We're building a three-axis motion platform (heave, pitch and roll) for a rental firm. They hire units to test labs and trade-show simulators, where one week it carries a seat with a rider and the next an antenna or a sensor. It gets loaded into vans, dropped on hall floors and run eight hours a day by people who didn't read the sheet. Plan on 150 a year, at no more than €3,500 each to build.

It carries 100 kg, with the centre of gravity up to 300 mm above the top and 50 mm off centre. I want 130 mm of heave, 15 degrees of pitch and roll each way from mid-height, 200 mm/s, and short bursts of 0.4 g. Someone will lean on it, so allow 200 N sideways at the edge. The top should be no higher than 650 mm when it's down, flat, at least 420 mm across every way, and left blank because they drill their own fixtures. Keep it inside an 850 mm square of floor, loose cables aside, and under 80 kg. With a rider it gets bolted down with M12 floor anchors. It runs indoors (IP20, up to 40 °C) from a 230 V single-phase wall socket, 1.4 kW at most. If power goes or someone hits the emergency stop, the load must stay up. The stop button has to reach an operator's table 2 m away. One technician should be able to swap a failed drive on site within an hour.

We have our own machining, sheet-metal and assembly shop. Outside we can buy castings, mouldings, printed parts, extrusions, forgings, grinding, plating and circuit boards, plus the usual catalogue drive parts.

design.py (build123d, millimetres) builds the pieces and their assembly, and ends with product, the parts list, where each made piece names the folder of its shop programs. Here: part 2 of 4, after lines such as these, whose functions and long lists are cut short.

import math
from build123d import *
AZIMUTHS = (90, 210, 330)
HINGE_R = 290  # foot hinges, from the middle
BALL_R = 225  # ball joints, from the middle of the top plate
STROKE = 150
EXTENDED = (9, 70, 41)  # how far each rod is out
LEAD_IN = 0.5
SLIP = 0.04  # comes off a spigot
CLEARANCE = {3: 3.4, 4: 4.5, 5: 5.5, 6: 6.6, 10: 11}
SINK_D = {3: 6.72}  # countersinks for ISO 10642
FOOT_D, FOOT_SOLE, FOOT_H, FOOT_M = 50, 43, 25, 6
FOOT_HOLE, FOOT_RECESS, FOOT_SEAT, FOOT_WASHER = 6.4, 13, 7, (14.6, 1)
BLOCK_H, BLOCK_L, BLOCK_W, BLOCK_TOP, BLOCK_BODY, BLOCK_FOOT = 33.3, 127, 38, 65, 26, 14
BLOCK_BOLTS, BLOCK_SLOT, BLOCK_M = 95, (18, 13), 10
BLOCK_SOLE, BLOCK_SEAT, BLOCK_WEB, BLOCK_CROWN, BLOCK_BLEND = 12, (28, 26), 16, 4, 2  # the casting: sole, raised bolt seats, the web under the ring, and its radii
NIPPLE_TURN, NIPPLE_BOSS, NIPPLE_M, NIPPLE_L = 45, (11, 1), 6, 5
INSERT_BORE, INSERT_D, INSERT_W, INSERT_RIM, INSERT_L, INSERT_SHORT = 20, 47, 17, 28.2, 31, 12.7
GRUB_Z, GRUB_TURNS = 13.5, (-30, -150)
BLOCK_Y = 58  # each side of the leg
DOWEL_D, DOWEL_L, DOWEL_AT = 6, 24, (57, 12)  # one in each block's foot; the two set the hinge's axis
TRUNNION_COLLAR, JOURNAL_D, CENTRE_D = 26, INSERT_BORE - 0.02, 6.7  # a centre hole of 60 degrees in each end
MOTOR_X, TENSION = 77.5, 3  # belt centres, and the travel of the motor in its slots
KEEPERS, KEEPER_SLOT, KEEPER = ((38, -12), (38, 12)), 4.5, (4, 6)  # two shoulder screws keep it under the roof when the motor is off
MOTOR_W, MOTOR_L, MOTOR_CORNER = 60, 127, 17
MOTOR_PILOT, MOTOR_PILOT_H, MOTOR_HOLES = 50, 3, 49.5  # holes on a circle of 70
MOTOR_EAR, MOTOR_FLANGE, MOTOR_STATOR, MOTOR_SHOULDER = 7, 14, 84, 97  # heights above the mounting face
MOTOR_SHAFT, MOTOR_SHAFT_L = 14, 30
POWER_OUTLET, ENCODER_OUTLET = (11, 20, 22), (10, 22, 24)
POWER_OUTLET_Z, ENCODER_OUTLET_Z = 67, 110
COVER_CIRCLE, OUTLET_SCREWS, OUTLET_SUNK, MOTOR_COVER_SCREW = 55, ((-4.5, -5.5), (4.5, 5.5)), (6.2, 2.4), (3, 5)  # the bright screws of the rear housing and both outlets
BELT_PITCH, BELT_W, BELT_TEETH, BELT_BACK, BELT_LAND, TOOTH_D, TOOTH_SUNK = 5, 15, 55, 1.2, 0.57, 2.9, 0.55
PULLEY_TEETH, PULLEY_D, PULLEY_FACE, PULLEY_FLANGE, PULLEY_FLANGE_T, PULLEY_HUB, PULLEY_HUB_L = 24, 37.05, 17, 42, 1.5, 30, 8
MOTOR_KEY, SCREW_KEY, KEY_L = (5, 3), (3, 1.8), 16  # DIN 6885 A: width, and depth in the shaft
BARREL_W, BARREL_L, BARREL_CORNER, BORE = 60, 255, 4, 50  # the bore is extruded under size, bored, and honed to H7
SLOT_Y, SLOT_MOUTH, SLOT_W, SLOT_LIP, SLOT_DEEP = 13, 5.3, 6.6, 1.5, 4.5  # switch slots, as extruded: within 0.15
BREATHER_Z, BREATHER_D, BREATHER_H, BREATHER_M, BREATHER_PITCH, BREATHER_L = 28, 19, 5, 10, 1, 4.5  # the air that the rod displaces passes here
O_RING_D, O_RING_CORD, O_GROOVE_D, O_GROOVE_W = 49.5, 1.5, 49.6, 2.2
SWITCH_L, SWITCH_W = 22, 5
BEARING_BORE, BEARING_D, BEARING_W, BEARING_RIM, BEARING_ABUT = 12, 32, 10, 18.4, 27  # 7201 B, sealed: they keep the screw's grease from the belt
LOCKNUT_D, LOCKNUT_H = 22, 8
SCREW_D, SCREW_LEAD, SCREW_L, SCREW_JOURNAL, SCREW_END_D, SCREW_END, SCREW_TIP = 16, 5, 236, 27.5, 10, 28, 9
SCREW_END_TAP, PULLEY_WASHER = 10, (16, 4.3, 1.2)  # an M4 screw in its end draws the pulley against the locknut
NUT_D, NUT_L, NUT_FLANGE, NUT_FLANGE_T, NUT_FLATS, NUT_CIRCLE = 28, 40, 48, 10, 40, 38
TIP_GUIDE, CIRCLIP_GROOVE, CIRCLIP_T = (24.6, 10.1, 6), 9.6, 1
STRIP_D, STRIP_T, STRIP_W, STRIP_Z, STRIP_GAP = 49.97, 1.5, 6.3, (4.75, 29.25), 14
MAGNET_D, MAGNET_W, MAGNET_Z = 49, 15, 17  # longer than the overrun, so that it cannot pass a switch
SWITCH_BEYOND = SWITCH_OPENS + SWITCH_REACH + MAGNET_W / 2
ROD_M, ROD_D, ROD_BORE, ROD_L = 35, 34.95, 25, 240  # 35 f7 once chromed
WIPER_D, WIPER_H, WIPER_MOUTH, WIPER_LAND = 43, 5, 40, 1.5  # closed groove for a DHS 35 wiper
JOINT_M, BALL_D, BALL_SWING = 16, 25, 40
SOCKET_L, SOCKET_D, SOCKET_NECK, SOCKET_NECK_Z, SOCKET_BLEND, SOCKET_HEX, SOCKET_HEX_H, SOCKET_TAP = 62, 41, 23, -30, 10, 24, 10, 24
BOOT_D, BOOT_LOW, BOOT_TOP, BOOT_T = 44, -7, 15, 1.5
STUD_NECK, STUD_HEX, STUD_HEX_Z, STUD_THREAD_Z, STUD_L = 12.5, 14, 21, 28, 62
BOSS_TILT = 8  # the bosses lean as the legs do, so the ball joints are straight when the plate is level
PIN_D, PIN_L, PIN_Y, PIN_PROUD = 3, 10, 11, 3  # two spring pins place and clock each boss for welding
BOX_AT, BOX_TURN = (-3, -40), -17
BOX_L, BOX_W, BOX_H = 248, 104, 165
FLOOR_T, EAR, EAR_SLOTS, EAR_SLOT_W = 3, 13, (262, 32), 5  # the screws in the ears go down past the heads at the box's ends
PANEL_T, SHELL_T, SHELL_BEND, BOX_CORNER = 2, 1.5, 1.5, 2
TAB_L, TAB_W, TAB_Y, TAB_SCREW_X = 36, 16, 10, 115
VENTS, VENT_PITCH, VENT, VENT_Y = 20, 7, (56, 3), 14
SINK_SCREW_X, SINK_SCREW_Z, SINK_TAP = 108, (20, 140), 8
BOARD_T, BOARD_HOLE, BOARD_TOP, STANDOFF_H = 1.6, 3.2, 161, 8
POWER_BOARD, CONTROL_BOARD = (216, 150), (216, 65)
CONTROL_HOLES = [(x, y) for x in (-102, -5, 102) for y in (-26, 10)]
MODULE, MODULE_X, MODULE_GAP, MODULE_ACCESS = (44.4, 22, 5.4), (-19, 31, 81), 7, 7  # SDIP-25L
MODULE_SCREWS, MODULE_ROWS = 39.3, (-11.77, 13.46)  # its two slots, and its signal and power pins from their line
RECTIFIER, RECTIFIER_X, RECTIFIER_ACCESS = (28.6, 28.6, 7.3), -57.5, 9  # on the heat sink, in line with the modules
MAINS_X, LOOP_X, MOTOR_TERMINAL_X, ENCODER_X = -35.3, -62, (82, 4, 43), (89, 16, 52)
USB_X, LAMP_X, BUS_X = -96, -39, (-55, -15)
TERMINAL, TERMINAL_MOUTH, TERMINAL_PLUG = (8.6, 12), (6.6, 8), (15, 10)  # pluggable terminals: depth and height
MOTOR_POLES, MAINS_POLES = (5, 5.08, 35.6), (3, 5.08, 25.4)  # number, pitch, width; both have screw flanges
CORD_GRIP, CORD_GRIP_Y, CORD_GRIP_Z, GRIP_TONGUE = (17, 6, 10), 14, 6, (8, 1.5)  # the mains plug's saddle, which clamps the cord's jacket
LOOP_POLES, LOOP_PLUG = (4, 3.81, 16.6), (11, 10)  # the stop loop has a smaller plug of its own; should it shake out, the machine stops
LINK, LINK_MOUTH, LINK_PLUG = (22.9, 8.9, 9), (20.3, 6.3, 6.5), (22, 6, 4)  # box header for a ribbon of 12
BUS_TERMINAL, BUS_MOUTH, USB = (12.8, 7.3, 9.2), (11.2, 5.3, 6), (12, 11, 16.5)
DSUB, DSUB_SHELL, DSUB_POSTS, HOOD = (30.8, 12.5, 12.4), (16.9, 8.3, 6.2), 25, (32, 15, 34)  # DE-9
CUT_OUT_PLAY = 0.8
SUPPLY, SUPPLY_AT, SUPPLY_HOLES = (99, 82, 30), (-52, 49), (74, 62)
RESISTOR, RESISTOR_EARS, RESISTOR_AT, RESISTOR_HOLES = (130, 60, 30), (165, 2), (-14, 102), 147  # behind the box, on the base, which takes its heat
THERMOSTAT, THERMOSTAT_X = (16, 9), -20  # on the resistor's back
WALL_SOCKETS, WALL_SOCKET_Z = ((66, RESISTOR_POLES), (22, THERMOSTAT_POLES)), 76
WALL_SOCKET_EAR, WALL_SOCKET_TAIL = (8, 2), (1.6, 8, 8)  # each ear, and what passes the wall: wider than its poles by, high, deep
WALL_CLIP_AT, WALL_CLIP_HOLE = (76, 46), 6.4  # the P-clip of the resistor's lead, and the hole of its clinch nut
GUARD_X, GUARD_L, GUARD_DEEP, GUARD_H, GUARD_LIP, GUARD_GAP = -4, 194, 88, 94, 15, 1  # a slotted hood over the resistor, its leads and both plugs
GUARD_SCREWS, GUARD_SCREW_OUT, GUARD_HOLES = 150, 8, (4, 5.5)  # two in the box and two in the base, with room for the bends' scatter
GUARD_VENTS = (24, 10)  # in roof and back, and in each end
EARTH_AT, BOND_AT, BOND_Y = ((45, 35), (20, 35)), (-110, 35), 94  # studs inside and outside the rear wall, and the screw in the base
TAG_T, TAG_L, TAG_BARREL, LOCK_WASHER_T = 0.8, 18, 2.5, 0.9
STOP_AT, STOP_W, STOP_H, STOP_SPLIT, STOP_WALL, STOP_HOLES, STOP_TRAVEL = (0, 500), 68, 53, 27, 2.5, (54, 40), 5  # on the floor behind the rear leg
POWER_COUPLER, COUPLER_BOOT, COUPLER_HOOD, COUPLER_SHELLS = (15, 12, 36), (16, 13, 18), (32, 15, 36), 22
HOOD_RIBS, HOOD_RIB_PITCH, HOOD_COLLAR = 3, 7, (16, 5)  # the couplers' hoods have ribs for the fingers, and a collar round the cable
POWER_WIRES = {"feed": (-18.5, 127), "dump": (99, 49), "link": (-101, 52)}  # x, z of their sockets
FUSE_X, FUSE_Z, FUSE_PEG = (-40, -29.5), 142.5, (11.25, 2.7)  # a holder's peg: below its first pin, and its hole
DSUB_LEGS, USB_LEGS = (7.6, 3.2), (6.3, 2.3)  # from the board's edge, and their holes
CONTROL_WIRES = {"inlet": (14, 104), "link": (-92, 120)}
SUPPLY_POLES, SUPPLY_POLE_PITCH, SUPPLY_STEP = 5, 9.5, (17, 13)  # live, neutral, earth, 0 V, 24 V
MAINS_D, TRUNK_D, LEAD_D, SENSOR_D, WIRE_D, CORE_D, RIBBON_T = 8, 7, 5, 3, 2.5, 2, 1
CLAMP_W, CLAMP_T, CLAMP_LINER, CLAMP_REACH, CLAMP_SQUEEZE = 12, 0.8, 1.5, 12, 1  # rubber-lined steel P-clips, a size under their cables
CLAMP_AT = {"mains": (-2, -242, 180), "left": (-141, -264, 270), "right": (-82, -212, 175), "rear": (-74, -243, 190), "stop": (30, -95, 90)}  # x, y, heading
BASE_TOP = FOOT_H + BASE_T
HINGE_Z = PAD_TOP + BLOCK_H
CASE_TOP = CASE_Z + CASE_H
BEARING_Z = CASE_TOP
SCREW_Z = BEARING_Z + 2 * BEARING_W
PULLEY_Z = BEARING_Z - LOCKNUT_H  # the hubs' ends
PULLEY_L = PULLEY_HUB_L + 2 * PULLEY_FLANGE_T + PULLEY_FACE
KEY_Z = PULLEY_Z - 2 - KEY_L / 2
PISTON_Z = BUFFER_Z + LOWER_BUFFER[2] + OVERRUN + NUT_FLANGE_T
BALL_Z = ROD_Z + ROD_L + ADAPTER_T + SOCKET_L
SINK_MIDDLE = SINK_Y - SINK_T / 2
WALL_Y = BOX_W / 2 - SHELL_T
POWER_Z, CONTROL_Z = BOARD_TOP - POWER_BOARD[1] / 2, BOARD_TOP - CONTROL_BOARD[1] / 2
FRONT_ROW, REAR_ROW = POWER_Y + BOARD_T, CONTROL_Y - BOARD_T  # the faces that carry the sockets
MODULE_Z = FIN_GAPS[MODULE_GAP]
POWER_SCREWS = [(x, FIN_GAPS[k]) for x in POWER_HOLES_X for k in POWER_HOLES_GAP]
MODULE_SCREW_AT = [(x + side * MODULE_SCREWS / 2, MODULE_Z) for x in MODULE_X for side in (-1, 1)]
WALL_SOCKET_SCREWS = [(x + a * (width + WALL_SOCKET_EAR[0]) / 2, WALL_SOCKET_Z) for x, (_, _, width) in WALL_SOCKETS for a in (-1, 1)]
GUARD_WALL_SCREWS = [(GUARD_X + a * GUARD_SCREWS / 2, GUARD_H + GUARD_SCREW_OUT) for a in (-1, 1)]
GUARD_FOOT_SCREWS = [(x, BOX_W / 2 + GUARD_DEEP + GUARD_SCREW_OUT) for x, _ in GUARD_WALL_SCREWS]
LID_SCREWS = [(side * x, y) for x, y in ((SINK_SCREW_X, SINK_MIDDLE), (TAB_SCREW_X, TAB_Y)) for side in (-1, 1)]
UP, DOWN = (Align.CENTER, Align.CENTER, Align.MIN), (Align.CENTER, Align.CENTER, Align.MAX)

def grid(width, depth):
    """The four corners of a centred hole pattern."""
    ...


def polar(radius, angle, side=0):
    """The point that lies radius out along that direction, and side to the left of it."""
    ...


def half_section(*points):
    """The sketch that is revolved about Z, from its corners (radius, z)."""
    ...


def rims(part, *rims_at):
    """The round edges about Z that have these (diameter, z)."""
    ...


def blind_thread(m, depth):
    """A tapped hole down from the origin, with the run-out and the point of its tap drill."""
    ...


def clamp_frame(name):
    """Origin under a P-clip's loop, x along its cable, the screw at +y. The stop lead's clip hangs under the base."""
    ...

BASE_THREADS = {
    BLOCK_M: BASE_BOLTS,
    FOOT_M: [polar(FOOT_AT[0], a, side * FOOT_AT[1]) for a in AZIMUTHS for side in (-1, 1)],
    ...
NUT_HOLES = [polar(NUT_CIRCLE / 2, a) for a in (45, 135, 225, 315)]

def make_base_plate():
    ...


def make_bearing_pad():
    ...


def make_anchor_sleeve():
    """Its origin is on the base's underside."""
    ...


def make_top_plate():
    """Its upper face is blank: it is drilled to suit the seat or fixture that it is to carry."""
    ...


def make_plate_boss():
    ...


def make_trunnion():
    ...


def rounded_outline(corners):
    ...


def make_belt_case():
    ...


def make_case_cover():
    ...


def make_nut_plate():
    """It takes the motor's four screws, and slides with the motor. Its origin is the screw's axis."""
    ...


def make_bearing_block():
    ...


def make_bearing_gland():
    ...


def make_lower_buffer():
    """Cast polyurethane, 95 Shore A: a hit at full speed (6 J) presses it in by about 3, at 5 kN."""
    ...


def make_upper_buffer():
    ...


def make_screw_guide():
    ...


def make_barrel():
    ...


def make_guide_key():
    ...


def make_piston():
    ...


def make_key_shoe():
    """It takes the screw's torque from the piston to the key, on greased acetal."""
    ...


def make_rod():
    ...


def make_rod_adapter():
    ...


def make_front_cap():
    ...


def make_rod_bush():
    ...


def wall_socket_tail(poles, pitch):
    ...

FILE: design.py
def make_resistor_guard():
    """Its origin is on the base, against the box's rear wall. A lip stands up that wall, and a foot lies on the base."""
    outer, roof, back = SHELL_BEND + SHELL_T, GUARD_H - SHELL_T, GUARD_DEEP - SHELL_T
    span, top, toe = GUARD_L - 2 * outer, GUARD_H + GUARD_LIP, GUARD_DEEP + GUARD_LIP
    with BuildPart() as guard:
        with BuildSketch(Plane.YZ):  # lip, roof, back and foot
            add(rounded_outline([(0, top, 0), (0, roof, outer), (back, roof, SHELL_BEND), (back, 0, outer), (toe, 0, 0), (toe, SHELL_T, 0), (GUARD_DEEP, SHELL_T, SHELL_BEND),
                                 (GUARD_DEEP, GUARD_H, outer), (SHELL_T, GUARD_H, SHELL_BEND), (SHELL_T, top, 0)]))
        extrude(amount=span / 2, both=True)
        with BuildSketch(Plane.XZ.offset(-GUARD_DEEP / 2)):  # the ends fold down from the roof
            RectangleRounded(GUARD_L, 2 * GUARD_H, outer)
            RectangleRounded(GUARD_L - 2 * SHELL_T, 2 * roof, SHELL_BEND, mode=Mode.SUBTRACT)
            with Locations((0, GUARD_GAP)):
                Rectangle(2 * GUARD_L, 2 * GUARD_H, align=(Align.CENTER, Align.MAX), mode=Mode.SUBTRACT)
        extrude(amount=GUARD_DEEP / 2 - outer - GUARD_GAP, both=True)
        with BuildSketch():
            with Locations((0, GUARD_DEEP / 2)):
                with GridLocations(VENT_PITCH, 0, GUARD_VENTS[0], 1):
                    SlotOverall(*VENT, rotation=90)
            with Locations(*[(x - GUARD_X, y - BOX_W / 2) for x, y in GUARD_FOOT_SCREWS]):
                Circle(GUARD_HOLES[1] / 2)
        extrude(amount=top, mode=Mode.SUBTRACT)
        with BuildSketch(Plane.XZ):
            with Locations((0, GUARD_H / 2)):
                with GridLocations(VENT_PITCH, 0, GUARD_VENTS[0], 1):
                    SlotOverall(*VENT, rotation=90)
            with Locations(*[(x - GUARD_X, z) for x, z in GUARD_WALL_SCREWS]):
                Circle(GUARD_HOLES[0] / 2)
        extrude(amount=-toe, mode=Mode.SUBTRACT)
        with BuildSketch(Plane.YZ):
            with Locations((GUARD_DEEP / 2, GUARD_H / 2)):
                with GridLocations(0, VENT_PITCH, 1, GUARD_VENTS[1]):
                    SlotOverall(*VENT)
        extrude(amount=GUARD_L, both=True, mode=Mode.SUBTRACT)
    return guard.part


CUT_OUTS = [(x, y, width + CUT_OUT_PLAY, depth + CUT_OUT_PLAY) for x, y, width, depth in
            [(x, FRONT_ROW + TERMINAL[0] / 2, width, TERMINAL[0]) for xs, (_, _, width) in (([MAINS_X], MAINS_POLES), (MOTOR_TERMINAL_X, MOTOR_POLES)) for x in xs]
            + [(LOOP_X, FRONT_ROW + BUS_TERMINAL[1] / 2, LOOP_POLES[2], BUS_TERMINAL[1])]
            + [(x, REAR_ROW - DSUB[1] / 2, DSUB[0], DSUB_SHELL[1] + 1) for x in ENCODER_X]
            + [(x, REAR_ROW - BUS_TERMINAL[1] / 2, *BUS_TERMINAL[:2]) for x in BUS_X]
            + [(USB_X, REAR_ROW - USB[1] / 2, *USB[:2])]]
LAMP_HOLE, LAMP_Y = 3.5, REAR_ROW - 3


def make_box_panel():
    with BuildPart() as panel:
        with BuildSketch():
            RectangleRounded(BOX_L, BOX_W, BOX_CORNER)
            for x, y, width, depth in CUT_OUTS:
                with Locations((x, y)):
                    RectangleRounded(width, depth, LEAD_IN, mode=Mode.SUBTRACT)
        extrude(amount=PANEL_T)
        with Locations(*LID_SCREWS):
            Hole(CLEARANCE[3] / 2)
        with Locations((LAMP_X, LAMP_Y)):
            Hole(LAMP_HOLE / 2)
    return panel.part


def make_power_board():
    with BuildPart() as board:
        Box(*POWER_BOARD, BOARD_T, align=UP)
        with Locations(*[(x, POWER_Z - z) for x, z in POWER_SCREWS]):
            Hole(BOARD_HOLE / 2)
        with Locations(*[(x, POWER_Z - z) for x, z in MODULE_SCREW_AT]):  # a driver reaches the modules' screws
            Hole(MODULE_ACCESS / 2)
        with Locations((RECTIFIER_X, POWER_Z - MODULE_Z)):
            Hole(RECTIFIER_ACCESS / 2)
        with Locations(*[(x, POWER_Z - FUSE_Z + FUSE_PEG[0]) for x in FUSE_X]):
            Hole(FUSE_PEG[1] / 2)
    return board.part


def make_control_board():
    with BuildPart() as board:
        Box(*CONTROL_BOARD, BOARD_T, align=UP)
        with Locations(*CONTROL_HOLES):
            Hole(BOARD_HOLE / 2)
        for sockets, span, (back, d) in ((ENCODER_X, DSUB_POSTS, DSUB_LEGS), ([USB_X], USB[0], USB_LEGS)):
            with Locations(*[(x, CONTROL_BOARD[1] / 2 - back) for x in sockets]):
                with GridLocations(span, 0, 2, 1):
                    Hole(d / 2)
    return board.part


# Standard parts

HEX_KEY = {3: 2.5, 4: 3, 5: 4, 6: 5, 10: 8}
CAP_HEAD = {3: 5.5, 4: 7, 5: 8.5, 6: 10, 10: 16}
PAN_HEAD = {3: (5.6, 2.4), 4: (8, 3.1), 5: (9.5, 3.7)}


def shank(m, length):
    with BuildPart() as pin:
        Cylinder(m / 2, length, align=DOWN)
        chamfer(rims(pin, (m, -length)), min(0.12 * m, 0.6))
    return pin.part


def hex_socket(across, top, depth):
    with BuildPart() as socket:
        with BuildSketch(Plane.XY.offset(top)):
            RegularPolygon(across / 2, 6, major_radius=False)
        extrude(amount=-depth)
    return socket.part


def make_cap_screw(m, length):
    with BuildPart() as screw:
        Cylinder(CAP_HEAD[m] / 2, m, align=UP)
        chamfer(rims(screw, (CAP_HEAD[m], m)), 0.08 * m)
        add(shank(m, length))
        add(hex_socket(HEX_KEY[m], m, 0.55 * m), mode=Mode.SUBTRACT)
    return screw.part


def make_sunk_screw(m, length):
    with BuildPart() as screw:
        Cone(m / 2, SINK_D[m] / 2, (SINK_D[m] - m) / 2, align=DOWN)
        add(shank(m, length))
        add(hex_socket(HEX_KEY[m] - 0.5, 0, 0.44 * m), mode=Mode.SUBTRACT)
    return screw.part


def make_pan_screw(m, length):
    head, high = PAN_HEAD[m]
    with BuildPart() as screw:
        Cylinder(head / 2, high, align=UP)
        fillet(rims(screw, (head, high)), high / 2)
        with Locations((0, 0, high), Pos(0, 0, high) * Rot(0, 0, 90)):
            Box(m, m / 4, high / 2, align=DOWN, mode=Mode.SUBTRACT)
        add(shank(m, length))
    return screw.part


def make_button_screw(m, length):
    head, high = 1.9 * m, 0.55 * m
    with BuildPart() as screw:
        revolve(half_section((0, 0), (head / 2, 0), (head / 2, 0.15 * high), (0.4 * head, 0.6 * high), (0.2 * head, high), (0, high)), Axis.Z)
        add(shank(m, length))
        add(hex_socket((m + 1) / 2, high, 0.4 * m), mode=Mode.SUBTRACT)
    return screw.part


def make_shoulder_screw():
    d, length = KEEPER
    with BuildPart() as screw:
        Cylinder(d / 2, length, align=UP)
        with Locations((0, 0, length)):
            Cylinder(3.5, 3, align=UP)
        add(shank(3, 7))
        add(hex_socket(2, length + 3, 1.5), mode=Mode.SUBTRACT)
    return screw.part


def make_breather():
    with BuildPart() as breather:
        Cylinder(BREATHER_D / 2, BREATHER_H, align=UP)
        fillet(rims(breather, (BREATHER_D, BREATHER_H)), 1.5)
        add(shank(BREATHER_M, BREATHER_L))
        with Locations((0, 0, 2)):  # the air leaves under the rim of its cap
            Cylinder(3, BREATHER_L + 2, align=DOWN, mode=Mode.SUBTRACT)
            with PolarLocations(0, 2, angular_range=180):
                Box(BREATHER_D, 4, 1, align=DOWN, mode=Mode.SUBTRACT)
    return breather.part


def make_dowel():
    with BuildPart() as dowel:
        Cylinder(DOWEL_D / 2, DOWEL_L, align=UP)
        chamfer(dowel.edges().filter_by(GeomType.CIRCLE), 0.6)
    return dowel.part


def make_washer(outside, bore, thick):
    with BuildPart() as washer:
        Cylinder(outside / 2, thick, align=UP)
        Hole(bore / 2)
    return washer.part


def hexagon(across, height):
    """A hexagon on z = 0 with its corners turned off."""
    corner = across / math.sqrt(3)
    edge = (corner - across / 2) * 0.6
    with BuildPart() as prism:
        with BuildSketch():
            RegularPolygon(corner, 6)
        extrude(amount=height)
        revolve(half_section((0, 0), (0.49 * across, 0), (corner + 0.1, edge), (corner + 0.1, height - edge), (0.49 * across, height), (0, height)), Axis.Z, mode=Mode.INTERSECT)
    return prism.part


def make_nut(m, across, height):
    with BuildPart() as nut:
        add(hexagon(across, height))
        Hole(m / 2)
    return nut.part


def make_clinch_nut(m, hole, outside, height):
    with BuildPart() as nut:
        Cylinder(outside / 2, height, align=UP)
        Cylinder(hole / 2, 0.9, align=DOWN)
        Hole(m / 2)
    return nut.part


def make_clinch_stud():
    with BuildPart() as stud:
        Cylinder(4 / 2, 8, align=UP)
        chamfer(rims(stud, (4, 8)), LEAD_IN)
    return stud.part


def make_earth_tag():
    with BuildPart() as tag:
        Cylinder(4, TAG_T, align=UP)
        Box(4, TAG_L / 2, TAG_T, align=(Align.CENTER, Align.MIN, Align.MIN))
        with Locations(Pos(0, TAG_L, TAG_BARREL) * Rot(-90, 0, 0)):
            Cylinder(TAG_BARREL, 10, align=DOWN)
        Hole(4.3 / 2)
    return tag.part


def make_hex_standoff():
    with BuildPart() as standoff:
        add(hexagon(5.5, STANDOFF_H))
        add(shank(3, 6))
        with Locations((0, 0, STANDOFF_H)):
            Cylinder(3 / 2, 6, align=DOWN, mode=Mode.SUBTRACT)
    return standoff.part


def make_foot_rubber():
    with BuildPart() as foot:
        Cone(FOOT_SOLE / 2, FOOT_D / 2, FOOT_H, align=DOWN)
        fillet(foot.edges().group_by(Axis.Z)[0], 2.3)
        Hole(FOOT_HOLE / 2)
        with Locations((0, 0, -FOOT_SEAT)):
            Cylinder(FOOT_RECESS / 2, FOOT_H, align=DOWN, mode=Mode.SUBTRACT)
            Cylinder(FOOT_WASHER[0] / 2, FOOT_WASHER[1], align=UP, mode=Mode.SUBTRACT)  # the washer is moulded in
    return foot.part


def make_foot_washer():
    with BuildPart() as washer:
        with Locations((0, 0, -FOOT_SEAT)):
            Cylinder(FOOT_WASHER[0] / 2, FOOT_WASHER[1], align=UP)
        Hole(FOOT_HOLE / 2)
    return washer.part


BLOCK_HUB = BLOCK_TOP - BLOCK_H
NIPPLE = Pos(0, 0, BLOCK_H) * Rot(0, NIPPLE_TURN, 0) * Pos(0, 0, BLOCK_HUB + NIPPLE_BOSS[1])


def make_pillow_block():
    flank, toe = BLOCK_HUB - BLOCK_CROWN, BLOCK_HUB + BLOCK_BLEND
    with BuildPart() as ring:
        with Locations(Pos(0, 0, BLOCK_H) * Rot(90, 0, 0)):
            Cylinder(BLOCK_HUB, BLOCK_BODY)
        fillet(ring.edges().filter_by(GeomType.CIRCLE), BLOCK_CROWN)
    with BuildPart() as web:
        with BuildSketch(Plane.XZ):
            with BuildLine():
                Polyline((toe, BLOCK_SOLE + BLOCK_BLEND), (toe, BLOCK_SOLE / 2), (0, BLOCK_SOLE / 2), (0, BLOCK_H), (flank + BLOCK_BLEND, BLOCK_H))
                RadiusArc((flank + BLOCK_BLEND, BLOCK_H), (toe, BLOCK_SOLE + BLOCK_BLEND), -BLOCK_L / 2)
            make_face()
            mirror(about=Plane.YZ)
        extrude(amount=BLOCK_WEB / 2, both=True)
    with BuildPart() as housing:
        with BuildSketch():
            RectangleRounded(BLOCK_L, BLOCK_W, 8)
        extrude(amount=BLOCK_SOLE)
        fillet(housing.edges().group_by(Axis.Z)[-1], BLOCK_BLEND)
        with BuildSketch():
            with GridLocations(BLOCK_BOLTS, 0, 2, 1):
                SlotOverall(*BLOCK_SEAT)
        extrude(amount=BLOCK_FOOT)
        fillet(housing.edges().group_by(Axis.Z)[-1], BLOCK_BLEND / 2)
        add([web.part, ring.part])
        with Locations(NIPPLE):
            Cylinder(NIPPLE_BOSS[0] / 2, 2 * BLOCK_CROWN, align=DOWN)
            Cylinder(NIPPLE_M / 2, NIPPLE_L + 2, align=DOWN, mode=Mode.SUBTRACT)
        with Locations((0, 0, BLOCK_H)):
            Sphere(INSERT_D / 2 + 0.02, mode=Mode.SUBTRACT)
        with BuildSketch():
            with GridLocations(BLOCK_BOLTS, 0, 2, 1):
                SlotOverall(*BLOCK_SLOT)
            with Locations(DOWEL_AT):
                Circle((DOWEL_D + SLIP) / 2)
        extrude(amount=BLOCK_FOOT, mode=Mode.SUBTRACT)
    return housing.part


def make_grease_nipple():
    with BuildPart() as nipple:
        add(hexagon(7, 3))
        revolve(half_section((0, 0), (2.2, 0), (2.2, 4.5), (3.2, 6), (3.2, 6.5), (2, 8.5), (0, 8.5)), Axis.Z)
        add(shank(NIPPLE_M, NIPPLE_L))
    return nipple.part


def make_insert_outer_ring():
    with BuildPart() as ring:
        Sphere(INSERT_D / 2)
        Cylinder(INSERT_D, INSERT_W, mode=Mode.INTERSECT)
        Hole(INSERT_RIM / 2 + 0.05)
        with Locations((0, 0, -INSERT_W / 2), (0, 0, INSERT_W / 2)):  # the seals lie a little deep
            Cylinder(19.5, 2.4, mode=Mode.SUBTRACT)
    return ring.part


def make_insert_inner_ring():
    with BuildPart() as ring:
        with Locations((0, 0, -INSERT_SHORT)):
            Cylinder(INSERT_RIM / 2, INSERT_L, align=UP)
        chamfer(ring.edges().filter_by(GeomType.CIRCLE), LEAD_IN)
        Hole(INSERT_BORE / 2)
        with Locations(*[Rot(0, 0, turn) * Pos(0, 0, GRUB_Z) * Rot(0, 90, 0) for turn in GRUB_TURNS]):
            Cylinder(6 / 2, INSERT_RIM, align=UP, mode=Mode.SUBTRACT)
    return ring.part


def motor_section(corner):
    """The square frame, with its corners cleared for the fixing screws."""
    with BuildSketch() as section:
        Rectangle(MOTOR_W, MOTOR_W)
        if corner:
            chamfer(section.vertices(), corner)
        else:
            with Locations(*grid(MOTOR_HOLES + 9, MOTOR_HOLES + 9)):
                RectangleRounded(20, 20, 5.5, mode=Mode.SUBTRACT)
    return section.sketch


def outlet_screws(size, z):
    """Where the heads bear, in the motor's frame."""
    return [Pos(MOTOR_W / 2 + size[0] - OUTLET_SUNK[1], y, z + up) * Rot(0, 90, 0) for y, up in OUTLET_SCREWS]


STATOR_SCREWS = outlet_screws(POWER_OUTLET, POWER_OUTLET_Z)
FLUTE_SCREWS = [Pos(*polar(COVER_CIRCLE / 2, a), MOTOR_SHOULDER) for a in (45, 135, 225, 315)]
HOUSING_SCREWS = FLUTE_SCREWS + outlet_screws(ENCODER_OUTLET, ENCODER_OUTLET_Z)


def cover_screw_seat():
    m, length = MOTOR_COVER_SCREW
    with BuildPart() as seat:
        Cylinder(OUTLET_SUNK[0] / 2, OUTLET_SUNK[1], align=UP)
        Cylinder(m / 2, length + 1.5, align=DOWN)
    return seat.part


def make_motor_flange():
    with BuildPart() as flange:
        with BuildSketch():
            RectangleRounded(MOTOR_W, MOTOR_W, 4)
        extrude(amount=MOTOR_EAR)
        extrude(motor_section(0), amount=MOTOR_FLANGE)
        Cylinder(MOTOR_PILOT / 2, MOTOR_PILOT_H, align=DOWN)
        Hole(MOTOR_SHAFT / 2 + 0.05)
        with Locations(*grid(MOTOR_HOLES, MOTOR_HOLES)):
            Hole(CLEARANCE[5] / 2)
    return flange.part


def make_motor_stator():
    length, seat = MOTOR_STATOR - MOTOR_FLANGE, cover_screw_seat()
    with BuildPart() as stator:
        extrude(motor_section(0), amount=length)
        Cylinder(15.5, length - 8, align=UP, mode=Mode.SUBTRACT)
        Hole(4.05)
        with Locations((MOTOR_W / 2, 0, POWER_OUTLET_Z - MOTOR_FLANGE)):
            Box(*POWER_OUTLET, align=(Align.MIN, Align.CENTER, Align.CENTER))
        chamfer(stator.faces().sort_by(Axis.X)[-1].edges(), 2)
        with Locations(*[Pos(0, 0, -MOTOR_FLANGE) * place for place in STATOR_SCREWS]):
            add(seat, mode=Mode.SUBTRACT)
    return stator.part


def make_motor_rear_housing():
    length, shoulder, seat = MOTOR_L - MOTOR_STATOR, MOTOR_SHOULDER - MOTOR_STATOR, cover_screw_seat()
    with BuildPart() as housing:
        extrude(motor_section(MOTOR_CORNER), amount=length)
        chamfer(housing.edges().group_by(Axis.Z)[-1], 2)
        extrude(motor_section(0), amount=shoulder)
        Cylinder(22, length - 4, align=UP, mode=Mode.SUBTRACT)
        with Locations((MOTOR_W / 2, 0, ENCODER_OUTLET_Z - MOTOR_STATOR)):
            Box(*ENCODER_OUTLET, align=(Align.MIN, Align.CENTER, Align.CENTER))
        chamfer(housing.faces().sort_by(Axis.X)[-1].edges(), 2)
        with Locations((0, 0, length)):
            Cylinder(17, 0.6, align=DOWN, mode=Mode.SUBTRACT)
        with Locations((0, 0, -MOTOR_STATOR)):
            with Locations(*FLUTE_SCREWS):  # its four screws stand in flutes
                Cylinder(3.8, length, align=UP, mode=Mode.SUBTRACT)
            with Locations(*HOUSING_SCREWS):
                add(seat, mode=Mode.SUBTRACT)
    return housing.part


def keyseat(key, diameter, z):
    """A parallel key as it lies in a shaft, toward +x."""
    width, depth = key
    with BuildPart() as seat:
        with BuildSketch(Plane.YZ.offset(diameter / 2 - depth)):
            with Locations((0, z)):
                SlotOverall(KEY_L, width, rotation=90)
        extrude(amount=width)
    return seat.part


def make_motor_rotor():
    with BuildPart() as rotor:
        with Locations((0, 0, -MOTOR_SHAFT_L)):
            Cylinder(MOTOR_SHAFT / 2, MOTOR_SHAFT_L + MOTOR_FLANGE + 6, align=UP)
        chamfer(rims(rotor, (MOTOR_SHAFT, -MOTOR_SHAFT_L)), LEAD_IN)
        with Locations((0, 0, MOTOR_FLANGE + 0.1)):
            Cylinder(15, MOTOR_STATOR - MOTOR_FLANGE - 8.2, align=UP)
        Cylinder(4, MOTOR_L - 8, align=UP)
        add(keyseat(MOTOR_KEY, MOTOR_SHAFT, KEY_Z - CASE_TOP), mode=Mode.SUBTRACT)
    return rotor.part

def pulley_body(bore, key, flange_z):
    """Hub upward, with its end at the origin. Each pulley has one flange, and the two guide the belt between them."""
    with BuildPart() as pulley:
        Cylinder(PULLEY_HUB / 2, PULLEY_HUB_L, align=DOWN)
        with Locations((0, 0, flange_z)):
            Cylinder(PULLEY_FLANGE / 2, PULLEY_FLANGE_T, align=DOWN)
        with BuildSketch(Plane.XY.offset(-PULLEY_HUB_L)):
            Circle(PULLEY_D / 2)
            with PolarLocations(PULLEY_D / 2 - TOOTH_SUNK, PULLEY_TEETH):
                Circle(TOOTH_D / 2 + 0.2, mode=Mode.SUBTRACT)
        extrude(amount=PULLEY_HUB_L - PULLEY_L)
        Hole(bore / 2)
        chamfer(rims(pulley, (bore, 0)), LEAD_IN)
        Box(bore / 2 + key[0] - key[1] + 0.2, key[0], PULLEY_L, align=(Align.MIN, Align.CENTER, Align.MAX), mode=Mode.SUBTRACT)
    return pulley.part


def make_motor_pulley():
    """Its flange is above the belt, so the belt slides on from below."""
    with BuildPart() as pulley:
        add(pulley_body(MOTOR_SHAFT, MOTOR_KEY, -PULLEY_HUB_L))
        with Locations(*[Rot(0, 0, turn) * Pos(0, 0, -PULLEY_HUB_L / 2) * Rot(0, 90, 0) for turn in (0, 90)]):
            Cylinder(4 / 2, PULLEY_HUB, align=UP, mode=Mode.SUBTRACT)
    return pulley.part


def make_screw_pulley():
    """Its flange is below the belt, so it slides into the belt from below."""
    return pulley_body(SCREW_END_D, SCREW_KEY, PULLEY_FLANGE_T - PULLEY_L)


def make_set_screw(m):
    with BuildPart() as screw:
        add(shank(m, 6))
        add(hex_socket(m / 2, 0, 2.5), mode=Mode.SUBTRACT)
    return screw.part


def make_belt():
    radius = PULLEY_TEETH * BELT_PITCH / (2 * math.pi)
    tooth, wrap = radius - BELT_LAND - TOOTH_SUNK, math.pi * radius

    def tooth_at(s):
        if s < MOTOR_X:
            return s, tooth
        if s < MOTOR_X + wrap:
            x, y = polar(tooth, 90 - math.degrees((s - MOTOR_X) / radius))
            return MOTOR_X + x, y
        x, y = tooth_at(s - MOTOR_X - wrap)
        return MOTOR_X - x, -y

    with BuildPart() as belt:
        with BuildSketch():
            with Locations((MOTOR_X / 2, 0)):
                SlotCenterToCenter(MOTOR_X, 2 * (radius + BELT_BACK))
                SlotCenterToCenter(MOTOR_X, 2 * (radius - BELT_LAND), mode=Mode.SUBTRACT)
            with Locations(*[tooth_at((k + 0.5) * BELT_PITCH) for k in range(BELT_TEETH)]):
                Circle(TOOTH_D / 2)
        extrude(amount=BELT_W / 2, both=True)
    return belt.part


def make_bearing_outer_ring():
    with BuildPart() as ring:
        Cylinder(BEARING_D / 2, BEARING_W, align=UP)
        chamfer(ring.edges().filter_by(GeomType.CIRCLE), 0.3)
        Hole(BEARING_RIM / 2 + 0.1)
        with Locations((0, 0, 0), (0, 0, BEARING_W)):  # the seals lie below the faces
            Cylinder(BEARING_ABUT / 2 - 0.5, 2, mode=Mode.SUBTRACT)
    return ring.part


def make_locknut():
    with BuildPart() as nut:
        Cylinder(LOCKNUT_D / 2, LOCKNUT_H - 1, align=UP)
        Cylinder(BEARING_RIM / 2 - 0.5, LOCKNUT_H, align=UP)
        Hole(BEARING_BORE / 2)
        with PolarLocations(LOCKNUT_D / 2, 4):
            Box(4, 3, 2 * LOCKNUT_H, mode=Mode.SUBTRACT)
    return nut.part


def make_ball_screw():
    hole = blind_thread(4, SCREW_END_TAP)
    with BuildPart() as screw:
        Cylinder(SCREW_D / 2, SCREW_L, align=UP)  # the ball track, at its major diameter
        Cylinder(BEARING_BORE / 2, SCREW_JOURNAL, align=DOWN)
        Cylinder(SCREW_END_D / 2, SCREW_JOURNAL + SCREW_END, align=DOWN)
        Cylinder(SCREW_END_D / 2, SCREW_L + SCREW_TIP, align=UP)
        chamfer(rims(screw, (SCREW_END_D, -SCREW_JOURNAL - SCREW_END), (BEARING_BORE, -SCREW_JOURNAL), (SCREW_END_D, SCREW_L + SCREW_TIP)), 0.3)
        with BuildSketch(Plane.XY.offset(SCREW_L + TIP_GUIDE[2])):
            Circle(SCREW_D / 2)
            Circle(CIRCLIP_GROOVE / 2, mode=Mode.SUBTRACT)
        extrude(amount=CIRCLIP_T + 0.1, mode=Mode.SUBTRACT)
        add(keyseat(SCREW_KEY, SCREW_END_D, KEY_Z - SCREW_Z), mode=Mode.SUBTRACT)
        with Locations(Pos(0, 0, -SCREW_JOURNAL - SCREW_END) * Rot(180, 0, 0)):
            add(hole, mode=Mode.SUBTRACT)
    return screw.part


def make_ball_nut():
    with BuildPart() as nut:
        Cylinder(NUT_FLANGE / 2, NUT_FLANGE_T, align=DOWN)
        Box(NUT_FLATS, NUT_FLANGE, NUT_FLANGE_T, align=DOWN, mode=Mode.INTERSECT)
        Cylinder((NUT_D - SLIP) / 2, NUT_L, align=UP)
        chamfer(rims(nut, (NUT_D - SLIP, NUT_L)), LEAD_IN)
        Hole(SCREW_D / 2 + 0.1)
        with Locations(*NUT_HOLES, (0, NUT_CIRCLE / 2), (0, -NUT_CIRCLE / 2)):  # four of the six take screws
            Hole(CLEARANCE[5] / 2)
        with Locations(Pos(-NUT_FLATS / 2, 0, -NUT_FLANGE_T / 2) * Rot(0, -90, 0)):  # oil hole
            Cylinder(2, NUT_FLATS / 2, align=DOWN, mode=Mode.SUBTRACT)
    return nut.part


def split_ring(outside, bore, height, gap):
    with BuildPart() as ring:
        with BuildSketch():
            Circle(outside / 2)
            Circle(bore / 2, mode=Mode.SUBTRACT)
            Rectangle(outside, gap, align=(Align.MIN, Align.CENTER), mode=Mode.SUBTRACT)
        extrude(amount=height / 2, both=True)
    return ring.part


def make_o_ring():
    with BuildPart() as ring:
        Torus((O_RING_D + O_RING_CORD) / 2, O_RING_CORD / 2)
    return ring.part


def make_wiper():
    rod = ROD_D / 2
    with BuildPart() as wiper:
        revolve(half_section((rod + 1.5, 0), (WIPER_D / 2, 0), (WIPER_D / 2, WIPER_H), (rod + 2, WIPER_H), (rod + 0.6, WIPER_H + 1.5),
                             (rod - 0.15, WIPER_H + 1.5), (rod - 0.15, WIPER_H + 1), (rod + 1.5, WIPER_H / 2)), Axis.Z)
    return wiper.part


def make_limit_switch():
    """It drops in through the slot's mouth, and a short hexagon key turns its cam under the lips"""
    with BuildPart() as switch:
        Box(SLOT_DEEP, SWITCH_W, SWITCH_L, align=(Align.MAX, Align.CENTER, Align.CENTER))
        with Locations(Pos(0, 0, SWITCH_L / 2 - 4) * Rot(0, 90, 0)):  # its clamping screw
            Cylinder(1.3, 1, align=DOWN, mode=Mode.SUBTRACT)
    return switch.part


def make_ball_socket():
    ball, bulb, neck, skirt = BALL_D / 2 + 0.02, SOCKET_D / 2, SOCKET_NECK / 2, BOOT_D / 2 - BOOT_T
    with BuildPart() as socket:
        with BuildSketch(Plane.XZ) as section:
            with BuildLine():
                Polyline((neck, SOCKET_NECK_Z), (neck, -SOCKET_L), (0, -SOCKET_L), (0, 4), (skirt - 3, 4), (skirt, 1), (skirt, BOOT_LOW), (bulb, BOOT_LOW - 1))
                RadiusArc((bulb, BOOT_LOW - 1), (neck, SOCKET_NECK_Z), 34)
            make_face()
            fillet(section.vertices().sort_by_distance((neck, SOCKET_NECK_Z))[0], SOCKET_BLEND)
        revolve(axis=Axis.Z)
        with Locations((0, 0, -SOCKET_L)):
            add(hexagon(SOCKET_HEX, SOCKET_HEX_H))
            Cylinder(JOINT_M / 2, SOCKET_TAP, align=UP, mode=Mode.SUBTRACT)
        Sphere(ball, mode=Mode.SUBTRACT)
    return socket.part


def make_ball_stud():
    with BuildPart() as stud:
        Sphere(BALL_D / 2)
        Cylinder(STUD_NECK / 2, STUD_THREAD_Z, align=UP)
        with Locations((0, 0, STUD_HEX_Z)):
            add(hexagon(STUD_HEX, STUD_THREAD_Z - STUD_HEX_Z))
        with Locations((0, 0, STUD_THREAD_Z)):
            Cylinder(JOINT_M / 2, STUD_L - STUD_THREAD_Z, align=UP)
        chamfer(rims(stud, (JOINT_M, STUD_L)), 1)
    return stud.part


def make_boot():
    with BuildPart() as boot:
        for wall, mode in ((0, Mode.ADD), (BOOT_T, Mode.SUBTRACT)):
            with BuildSketch(Plane.XZ) as section:
                Polygon((0, BOOT_LOW), (BOOT_D / 2 - wall, BOOT_LOW), (BOOT_D / 2 - wall, 2), (BOOT_D / 2 - 2 - wall, BOOT_TOP - 2 - wall), (0, BOOT_TOP - wall), align=None)
                fillet(section.vertices().sort_by_distance((BOOT_D / 2, BOOT_TOP))[0], 6 - wall)
            revolve(axis=Axis.Z, mode=mode)
        Hole(STUD_NECK / 2 + 1)
    return boot.part


def make_power_module():
    length, width, high = MODULE
    middle, span = -sum(MODULE_ROWS) / 2, MODULE_ROWS[1] - MODULE_ROWS[0]
    with BuildPart() as module:
        with Locations((0, middle)):
            Box(length, width, high, align=UP)
        with Locations((0, middle, high / 2)):
            with GridLocations(5, 0, 9, 1):
                Box(1, span + 0.6, 0.6, align=UP)
            with GridLocations(5, span, 9, 2):
                Box(1, 0.6, STANDOFF_H - high / 2, align=UP)
        with BuildSketch():  # the slots are open to the ends
            with GridLocations(MODULE_SCREWS + width / 2, 0, 2, 1):
                SlotCenterToCenter(width / 2, CLEARANCE[3])
        extrude(amount=high, mode=Mode.SUBTRACT)
    return module.part


def make_rectifier():
    with BuildPart() as rectifier:
        Box(*RECTIFIER, align=UP)
        with Locations((-9, -9), (9, 9), (-9, 9), (2.6, -9)):
            Cylinder(0.6, STANDOFF_H, align=UP)
        Hole(5.2 / 2)
    return rectifier.part


def socket_body(size, mouth):
    """A socket on a board at y = 0, with its mouth upward at z = 0."""
    with BuildPart() as body:
        Box(*size, align=(Align.CENTER, Align.MIN, Align.MAX))
        with Locations((0, size[1] / 2, 0)):
            Box(*mouth, align=DOWN, mode=Mode.SUBTRACT)
    return body.part


def terminal_mouth(poles, pitch):
    return (poles - 1) * pitch + 5, *TERMINAL_MOUTH


def make_terminal_socket(poles, pitch, width):
    return socket_body((width, *TERMINAL), terminal_mouth(poles, pitch))


def plug_body(poles, pitch, width, size, socket_depth, socket_mouth):
    """A plug in its socket's frame. Its wires enter at y = 0."""
    (depth, high), (mouth, grip, deep) = size, socket_mouth
    with BuildPart() as plug:
        Box(width, depth, high, align=(Align.CENTER, Align.MIN, Align.MIN))
        chamfer(plug.edges().filter_by(Axis.X).group_by(Axis.Z)[-1], 1.5)
        with Locations((0, socket_depth / 2, 0)):
            Box(mouth, grip + 0.04, deep, align=DOWN)  # it grips in its socket
        with Locations((0, depth / 2, high), Pos(0, 0, high / 2) * Rot(90, 0, 0)):  # clamp screws and wire entries
            with GridLocations(pitch, 0, poles, 1):
                Cylinder(0.12 * depth, 3, align=DOWN, mode=Mode.SUBTRACT)
        if width > mouth + 2 * pitch:  # the two screws of its flanges
            with Locations((0, socket_depth / 2, high)):
                with GridLocations(width - pitch, 0, 2, 1):
                    Cylinder(2, 1.5, align=UP)
    return plug.part


def make_terminal_plug(poles, pitch, width):
    return plug_body(poles, pitch, width, TERMINAL_PLUG, TERMINAL[0], terminal_mouth(poles, pitch))


def make_mains_terminal_plug():
    (tongue, thick), (width, depth, high) = GRIP_TONGUE, CORD_GRIP
    floor = CORD_GRIP_Z - high / 2
    with BuildPart() as plug:
        add(make_terminal_plug(*MAINS_POLES))
        with Locations((0, 0, floor)):
            Box(tongue, CORD_GRIP_Y, thick, align=(Align.CENTER, Align.MAX, Align.MIN))
        with Locations((0, -CORD_GRIP_Y, floor)):
            Box(width, depth, high, align=UP)
            with GridLocations((width + MAINS_D) / 2, 0, 2, 1):  # the saddle's two screws
                Cylinder(2, high + 1.5, align=UP)
        with Locations(Pos(0, -CORD_GRIP_Y, CORD_GRIP_Z) * Rot(90, 0, 0)):
            Cylinder(MAINS_D / 2 - 0.1, depth + 4, mode=Mode.SUBTRACT)  # as the cord presses it
    return plug.part


LOOP_MOUTH = (LOOP_POLES[2] - BUS_TERMINAL[0] + BUS_MOUTH[0], *BUS_MOUTH[1:])


def make_loop_socket():
    return socket_body((LOOP_POLES[2], *BUS_TERMINAL[1:]), LOOP_MOUTH)


def make_loop_plug():
    return plug_body(*LOOP_POLES, LOOP_PLUG, BUS_TERMINAL[1], LOOP_MOUTH)


def make_wall_socket(poles, pitch, width):
    ear, thick = WALL_SOCKET_EAR
    with BuildPart() as socket:
        add(make_terminal_socket(poles, pitch, width))
        with Locations((0, TERMINAL[0] / 2, -TERMINAL[1])):
            Box(width + 2 * ear, TERMINAL[0] + 2 * thick, thick, align=UP)
            Box(*wall_socket_tail(poles, pitch), align=DOWN)
            with GridLocations(width + ear, 0, 2, 1):
                Hole(CLEARANCE[3] / 2)
    return socket.part


def make_link_plug():
    mouth, grip, deep = LINK_MOUTH
    with BuildPart() as plug:
        with Locations((0, LINK[1] / 2, 0)):
            Box(*LINK_PLUG, align=UP)
            Box(mouth, grip + 0.04, deep, align=DOWN)  # it grips in its socket
    return plug.part


def dsub_shell(grow=0):
    width, depth, high = DSUB_SHELL
    with BuildPart() as shell:
        with BuildSketch() as section:
            Trapezoid(width + 2 * grow, depth + 2 * grow, 80)
            fillet(section.vertices(), 2)
        extrude(amount=high)
    return shell.part


def make_encoder_socket():
    with BuildPart() as socket:
        Box(*DSUB, align=DOWN)
        add(dsub_shell())
        with GridLocations(DSUB_POSTS, 0, 2, 1):
            Cylinder(2.4, DSUB_SHELL[2], align=UP)
    return socket.part


def hood(width, depth, length):
    """A plug's shell, from its mating face up to the cable's outlet."""
    with BuildPart() as shell:
        with BuildSketch(Plane.XZ):
            half = [(width / 2, 0), (width / 2, 0.45 * length), (width / 4, 0.85 * length), (width / 4, length)]
            Polygon(*half, *[(-x, z) for x, z in half[::-1]], align=None)
        extrude(amount=depth / 2, both=True)
        chamfer(shell.edges().filter_by(Axis.Y, reverse=True), 1)
        with GridLocations(DSUB_POSTS, 0, 2, 1):  # thumb screws
            Cylinder(2.5, 0.9 * length, align=UP)
    return shell.part


def make_encoder_plug():
    with BuildPart() as plug:
        with Locations((0, 0, DSUB_SHELL[2])):
            add(hood(*HOOD))
        with Locations((0, 0, 1)):
            add(dsub_shell(0.4))
        add(dsub_shell(-0.02), mode=Mode.SUBTRACT)  # it grips on its socket
    return plug.part


def make_coupler_shells():
    with BuildPart() as pair:
        with BuildSketch():
            RectangleRounded(*DSUB[:2], 2)
        extrude(amount=COUPLER_SHELLS / 2, both=True)
    return pair.part


def make_coupler_hood():
    (width, depth, length), (collar, neck) = COUPLER_HOOD, HOOD_COLLAR
    with BuildPart() as shell:
        Box(width, depth, length - neck, align=UP)
        chamfer(shell.edges().filter_by(Axis.Y).group_by(Axis.Z)[-1], neck / 2)
        chamfer(shell.edges().filter_by(Axis.Z), 1)
        Box(collar, depth - 3, length, align=UP)
        with BuildSketch(Plane.XZ.offset(depth / 2), Plane.XZ.offset(-depth / 2)):
            with Locations((0, (length - neck) / 2)):
                with GridLocations(0, HOOD_RIB_PITCH, 1, HOOD_RIBS + 1):
                    Rectangle(width - 6, HOOD_RIB_PITCH - 2)
        extrude(amount=0.8, both=True, mode=Mode.SUBTRACT)
    return shell.part


def make_power_coupler():
    width, depth, length = POWER_COUPLER
    with BuildPart() as pair:
        Box(width, depth, length)
        chamfer(pair.edges(), 1)
        Box(width + 2, depth + 2, length / 4)
        with Locations((0, depth / 2, 0)):  # latch
            Box(4, 5, length / 2)
    return pair.part


def make_coupler_boot():
    """The black cover over the wires on the motor's side of a power coupler."""
    width, depth, length = COUPLER_BOOT
    with BuildPart() as cover:
        Box(width, depth, length, align=DOWN)
        chamfer(cover.edges().group_by(Axis.Z)[0], (depth - LEAD_D) / 2 - 1)
        fillet(cover.edges().filter_by(Axis.Z), 1)
    return cover.part


def make_supply():
    (length, width, high), (step, sunk) = SUPPLY, SUPPLY_STEP
    with BuildPart() as supply:
        Box(length, width, high, align=UP)
        with Locations((length / 2, 0, high)):  # the terminals stand on this step
            Box(2 * step, width, 2 * sunk, mode=Mode.SUBTRACT)
        with Locations(((length - step) / 2, 0, high - sunk)):
            with GridLocations(0, SUPPLY_POLE_PITCH, 1, SUPPLY_POLES + 1):
                Box(15, 1.5, 8, align=UP)
            with GridLocations(0, SUPPLY_POLE_PITCH, 1, SUPPLY_POLES):
                Cylinder(3.3, 2.5, align=UP)
        with Locations((-8.5, 0, high)):
            with GridLocations(10, 10, 6, 6):
                Cylinder(3, 2, mode=Mode.SUBTRACT)
        with Locations(*grid(*SUPPLY_HOLES)):  # its maker lets a screw go in by 2 only
            Cylinder(3 / 2, 4, align=UP, mode=Mode.SUBTRACT)
    return supply.part


def make_braking_resistor():
    length, width, high = RESISTOR
    with BuildPart() as resistor:
        Box(length, width, high, align=UP)
        with Locations((0, 0, high)):
            with GridLocations(0, 5, 1, 11):
                Box(length, 2, 4, mode=Mode.SUBTRACT)
        with Locations((THERMOSTAT_X, 0, high - 2)):
            Cylinder(THERMOSTAT[0] / 2, THERMOSTAT[1] + 2, align=UP)
        Box(RESISTOR_EARS[0], width, RESISTOR_EARS[1], align=UP)
        with GridLocations(RESISTOR_HOLES, 0, 2, 1):
            Hole(5.3 / 2)
    return resistor.part


def stop_half(height):
    with BuildPart() as half:
        with BuildSketch():
            RectangleRounded(STOP_W, STOP_W, 5)
        extrude(amount=height)
        with BuildSketch(Plane.XY.offset(STOP_WALL)):
            RectangleRounded(STOP_W - 2 * STOP_WALL, STOP_W - 2 * STOP_WALL, 3)
        extrude(amount=height, mode=Mode.SUBTRACT)
    return half.part


def make_stop_box():
    with BuildPart() as box:
        add(stop_half(STOP_SPLIT))
        with Locations(*grid(*STOP_HOLES)):
            Hole(CLEARANCE[4] / 2)
        with Locations(Pos(-STOP_W / 2, 0, STOP_SPLIT / 2) * Rot(0, -90, 0)):  # cable gland
            add(hexagon(20, 16))
    return box.part


def make_stop_lid():
    with BuildPart() as lid:
        with Locations(Rot(180, 0, 0)):
            add(stop_half(STOP_H - STOP_SPLIT))
        Cylinder(15, 11, align=UP)
        Cylinder(14, 2 * STOP_WALL + 15, align=DOWN)  # contact block
        with Locations((0, 0, 11)):
            Cylinder(9.1, STOP_TRAVEL + 5, align=DOWN, mode=Mode.SUBTRACT)
    return lid.part


def make_stop_button():
    with BuildPart() as button:
        with Locations((0, 0, 20)):
            Cylinder(20, 19, align=UP)
        fillet(button.edges().group_by(Axis.Z)[-1], 9)
        with Locations((0, 0, 1 + STOP_TRAVEL)):
            Cylinder(9, 15, align=UP)
    return button.part


def clamp_loop(cord):
    """The outer radius of a P-clip's loop."""
    return (cord - CLAMP_SQUEEZE) / 2 + CLAMP_LINER + CLAMP_T


def make_cord_clamp(cord):
    """A P-clip's band, drawn shut. Its loop lies along x."""
    loop = clamp_loop(cord)
    with BuildPart() as clamp:
        with BuildSketch(Plane.YZ):
            Rectangle(CLAMP_REACH + CLAMP_W / 2, 2 * CLAMP_T, align=(Align.MIN, Align.MIN))
            with Locations((0, loop)):
                Circle(loop)
                Circle(loop - CLAMP_T, mode=Mode.SUBTRACT)
        extrude(amount=CLAMP_W / 2, both=True)
        with Locations((0, CLAMP_REACH)):
            Hole(5.3 / 2)
    return clamp.part


def make_clamp_liner(cord):
    loop = clamp_loop(cord)
    with BuildPart() as liner:
        with BuildSketch(Plane.YZ):
            with Locations((0, loop)):
                Circle(loop - CLAMP_T)
                Circle(cord / 2 - 0.1, mode=Mode.SUBTRACT)  # as the cord presses it
        extrude(amount=CLAMP_W / 2 + 1.2, both=True)
    return liner.part


def make_mains_plug():
    with BuildPart() as plug:
        Cylinder(18.4, 18, align=UP)
        with Locations((0, 0, 18)):
            Cone(18.4, 7, 30, align=UP)
        with GridLocations(19, 0, 2, 1):
            Cylinder(2.4, 19, align=DOWN)
    return plug.part


# Pose


def leg_frame(k, lean):
    """Origin on the foot hinge, z along the cylinder, x outward."""
    return Rot(0, 0, AZIMUTHS[k]) * Pos(HINGE_R, 0, HINGE_Z) * Rot(0, -lean, 0)


def point(frame, x=0, y=0, z=0):
    return (frame * Pos(x, y, z)).position


def way(frame, x=0, y=0, z=0):
    return point(frame, x, y, z) - frame.position


def leg_frames():
    """The legs lean in until their balls are as far apart as the top plate's bosses."""
    leans, lengths = [0, 0, 0], [BALL_Z + out for out in EXTENDED]
    for _ in range(30):
        balls = [point(leg_frame(k, leans[k]), z=lengths[k]) for k in range(3)]
        spare = [(balls[k - 1] - balls[k - 2]).length - BALL_R * math.sqrt(3) for k in range(3)]
        leans = [leans[k] + math.degrees((sum(spare) - 2 * spare[k]) / (math.sqrt(3) * lengths[k])) for k in range(3)]
    return [leg_frame(k, leans[k]) for k in range(3)]


if __name__ == "__main__":
    FLIP = Rot(180, 0, 0)
    CORNERS = [Rot(0, 0, a) * Pos(HINGE_R, 0, 0) for a in AZIMUTHS]
    LEGS = leg_frames()
    RODS = [leg * Pos(0, 0, out) for leg, out in zip(LEGS, EXTENDED)]
    MOTORS = [leg * Pos(MOTOR_X, 0, CASE_TOP) for leg in LEGS]
    SCREWS = [leg * Rot(0, 0, 180 / PULLEY_TEETH) for leg in LEGS]  # half a tooth on, to meet the belt
    SHAFTS = [leg * Pos(MOTOR_X, 0, 0) for leg in LEGS]
    BALLS = [point(rod, z=BALL_Z) for rod in RODS]
    PLATE = Location(Plane(sum(BALLS, Vector()) / 3, BALLS[2] - BALLS[1], (BALLS[1] - BALLS[0]).cross(BALLS[2] - BALLS[0])))
    STUDS = [PLATE * Rot(0, 0, a) * Pos(BALL_R, 0, 0) * Rot(0, -BOSS_TILT, 0) for a in AZIMUTHS]
    BOX = Pos(*BOX_AT, BASE_TOP) * Rot(0, 0, BOX_TURN)
    STOP = Pos(*STOP_AT) * Rot(0, 0, 90)

    def each(frames, *places):
        return [frame * place for frame in frames for place in places]

    def at(z, spots=((0, 0),), turn=Location()):
        return [Pos(x, y, z) * turn for x, y in spots]

    def facing_rear(y, spots):
        return [BOX * Pos(x, y, z) * Rot(-90, 0, 0) for x, z in spots]

    def facing_front(y, spots):
        return [BOX * Pos(x, y, z) * Rot(90, 0, 0) for x, z in spots]

    def upright(board, high, deep, turn=0):
        """A socket that stands on a board or wall; unturned, its wires leave along the board's -y."""
        return board * Rot(0, 0, turn) * Pos(0, -deep / 2, high)

    def lying(middle, along):
        """A cable's plug on its side, with z along the cable."""
        return Location(Plane(middle, Vector(0, 0, 1).cross(Vector(along)), along))

    def set_screws(bore, key):
        tips = ((0, bore / 2 + key[0] - key[1]), (90, bore / 2))
        return [Rot(0, 0, turn) * Pos(tip + 6, 0, PULLEY_Z - PULLEY_HUB_L / 2) * Rot(0, 90, 0) for turn, tip in tips]

    INSERTS = [Rot(0, 0, turn) * Pos(0, BLOCK_Y, 0) * Rot(-90, 0, 0) for turn in (180, 0)]
    GRUBS = each(each(LEGS, *INSERTS), *[Rot(0, 0, turn) * Pos(JOURNAL_D / 2 + 6, 0, GRUB_Z) * Rot(0, 90, 0) for turn in GRUB_TURNS])
    FEET = [Pos(x, y, FOOT_H) for x, y in BASE_THREADS[FOOT_M]]
    BEARINGS = [Pos(0, 0, BEARING_Z + k * BEARING_W) for k in range(2)]
    SWITCHES = [Pos(BARREL_W / 2, side * SLOT_Y, PISTON_Z + MAGNET_Z + out) for side, out in ((1, -SWITCH_BEYOND), (-1, STROKE + SWITCH_BEYOND))]
    TERMINALS = [BOX * Pos(x, FRONT_ROW, BOX_H) for x in MOTOR_TERMINAL_X]
    MAINS, LOOP = [BOX * Pos(x, FRONT_ROW, BOX_H) for x in (MAINS_X, LOOP_X)]
    ON_POWER = dict(zip(POWER_WIRES, facing_rear(FRONT_ROW, POWER_WIRES.values())))
    ON_CONTROL = dict(zip(CONTROL_WIRES, facing_front(REAR_ROW, CONTROL_WIRES.values())))
    FEED, DUMP, INLET = [upright(place, TERMINAL[1], TERMINAL[0], turn) for place, turn in ((ON_POWER["feed"], 90), (ON_POWER["dump"], 0), (ON_CONTROL["inlet"], 0))]
    TO_RESISTOR, TO_THERMOSTAT = [upright(place, TERMINAL[1], TERMINAL[0], 180) for place in facing_rear(BOX_W / 2, [(x, WALL_SOCKET_Z) for x, _ in WALL_SOCKETS])]
    LINKS = [upright(board["link"], LINK[2], LINK[1], -90) for board in (ON_POWER, ON_CONTROL)]
    DSUBS = [BOX * Pos(x, REAR_ROW - DSUB[1] / 2, BOX_H - PANEL_T) for x in ENCODER_X]
    BUS_SOCKETS = [BOX * Pos(x, REAR_ROW, BOX_H) * Rot(0, 0, 180) for x in BUS_X]
    TABS, WALL_NUTS = [(side * TAB_SCREW_X, TAB_Y) for side in (-1, 1)], WALL_SOCKET_SCREWS + GUARD_WALL_SCREWS
    END_SCREWS = [BOX * Pos(side * (BOX_L / 2 + SHELL_T), SINK_MIDDLE, FLOOR_T + z) * Rot(0, side * 90, 0) for side in (-1, 1) for z in SINK_SCREW_Z]
    POWER_COUPLERS = [lying((-58, 170, BASE_TOP + 7), (-0.3, -1, 0)), lying((-364, -203, 114), (0.1, -0.3, -0.95)), lying((216, -230, 125), (-0.88, 0, -0.47))]
    ENCODER_COUPLERS = [lying((72, 158, BASE_TOP + 7.5), (0.55, -1, 0)), lying((-361, -240, 97), (0.26, -0.35, -0.9)), lying((181, -260, 103), (-0.97, 0, -0.23))]
    TAGS = [*facing_front(WALL_Y, EARTH_AT), *facing_rear(BOX_W / 2, [BOND_AT]), BOX * Pos(BOND_AT[0], BOND_Y) * Rot(0, 0, 180)]
    BASE_SCREWS = [*each([BOX], *at(FLOOR_T, grid(*EAR_SLOTS))), TAGS[3] * Pos(0, 0, TAG_T + LOCK_WASHER_T), *each([BOX], *at(SHELL_T, GUARD_FOOT_SCREWS))]
    BRAKING = BOX * Pos(*RESISTOR_AT)
    CLIPS = {**{name: clamp_frame(name) for name in CLAMP_AT}, "resistor": facing_rear(BOX_W / 2, [WALL_CLIP_AT])[0] * Rot(0, 0, 90)}
    CLAMPS = list(CLIPS.values())
    MAINS_PLUG = lying((-4, -202, 18.4), (0, 1, 0))

    base_plate, bearing_pad, top_plate, plate_boss = make_base_plate(), make_bearing_pad(), make_top_plate(), make_plate_boss()
    anchor_sleeve, foot_rubber, foot_washer, foot_screw = make_anchor_sleeve(), make_foot_rubber(), make_foot_washer(), make_cap_screw(FOOT_M, 16)
    pillow_block, grease_nipple, insert_outer, insert_inner = make_pillow_block(), make_grease_nipple(), make_insert_outer_ring(), make_insert_inner_ring()
    block_washer, block_bolt, grub_screw = make_washer(20, 10.5, 2), make_cap_screw(BLOCK_M, 30), make_set_screw(6)
    trunnion, trunnion_screw = make_trunnion(), make_cap_screw(6, 30)
    belt_case, case_cover, m3x12_sunk = make_belt_case(), make_case_cover(), make_sunk_screw(3, 12)
    nut_plate, shoulder_screw, motor_screw, nut_screw = make_nut_plate(), make_shoulder_screw(), make_cap_screw(5, 20), make_button_screw(5, 20)
    barrel_screw, cap_screw, dowel, spring_pin = make_cap_screw(6, 40), make_cap_screw(6, 20), make_dowel(), make_washer(PIN_D, 1.8, PIN_L)
    motor_flange, motor_stator, motor_housing, motor_rotor = make_motor_flange(), make_motor_stator(), make_motor_rear_housing(), make_motor_rotor()
    motor_brake, motor_encoder, motor_cover_screw = make_washer(43, 8.2, 22), make_washer(36, 8.2, 14), make_pan_screw(*MOTOR_COVER_SCREW)
    motor_pulley, screw_pulley, pulley_washer, pulley_screw = make_motor_pulley(), make_screw_pulley(), make_washer(*PULLEY_WASHER), make_button_screw(4, 10)
    set_screw, belt = make_set_screw(4), make_belt()
    motor_key, screw_key = keyseat(MOTOR_KEY, MOTOR_SHAFT, 0), keyseat(SCREW_KEY, SCREW_END_D, 0)
    bearing_block, bearing_gland = make_bearing_block(), make_bearing_gland()
    bearing_outer, bearing_inner, locknut = make_bearing_outer_ring(), make_washer(BEARING_RIM, BEARING_BORE, BEARING_W), make_locknut()
    ball_screw, ball_nut, screw_guide, circlip = make_ball_screw(), make_ball_nut(), make_screw_guide(), split_ring(14, CIRCLIP_GROOVE, CIRCLIP_T, 2.4)
    piston, key_shoe, rod, rod_adapter, breather = make_piston(), make_key_shoe(), make_rod(), make_rod_adapter(), make_breather()
    guide_strip = split_ring(STRIP_D, STRIP_D - 2 * STRIP_T, STRIP_W, STRIP_GAP)
    magnet_strip = split_ring(MAGNET_D, MAGNET_D - 2 * STRIP_T, MAGNET_W, STRIP_GAP)
    barrel, guide_key, m3x8_sunk, grease_plug, limit_switch = make_barrel(), make_guide_key(), make_sunk_screw(3, 8), make_button_screw(5, 4), make_limit_switch()

    front_cap, rod_bush, wiper, o_ring = make_front_cap(), make_rod_bush(), make_wiper(), make_o_ring()
    lower_buffer, upper_buffer = make_lower_buffer(), make_upper_buffer()
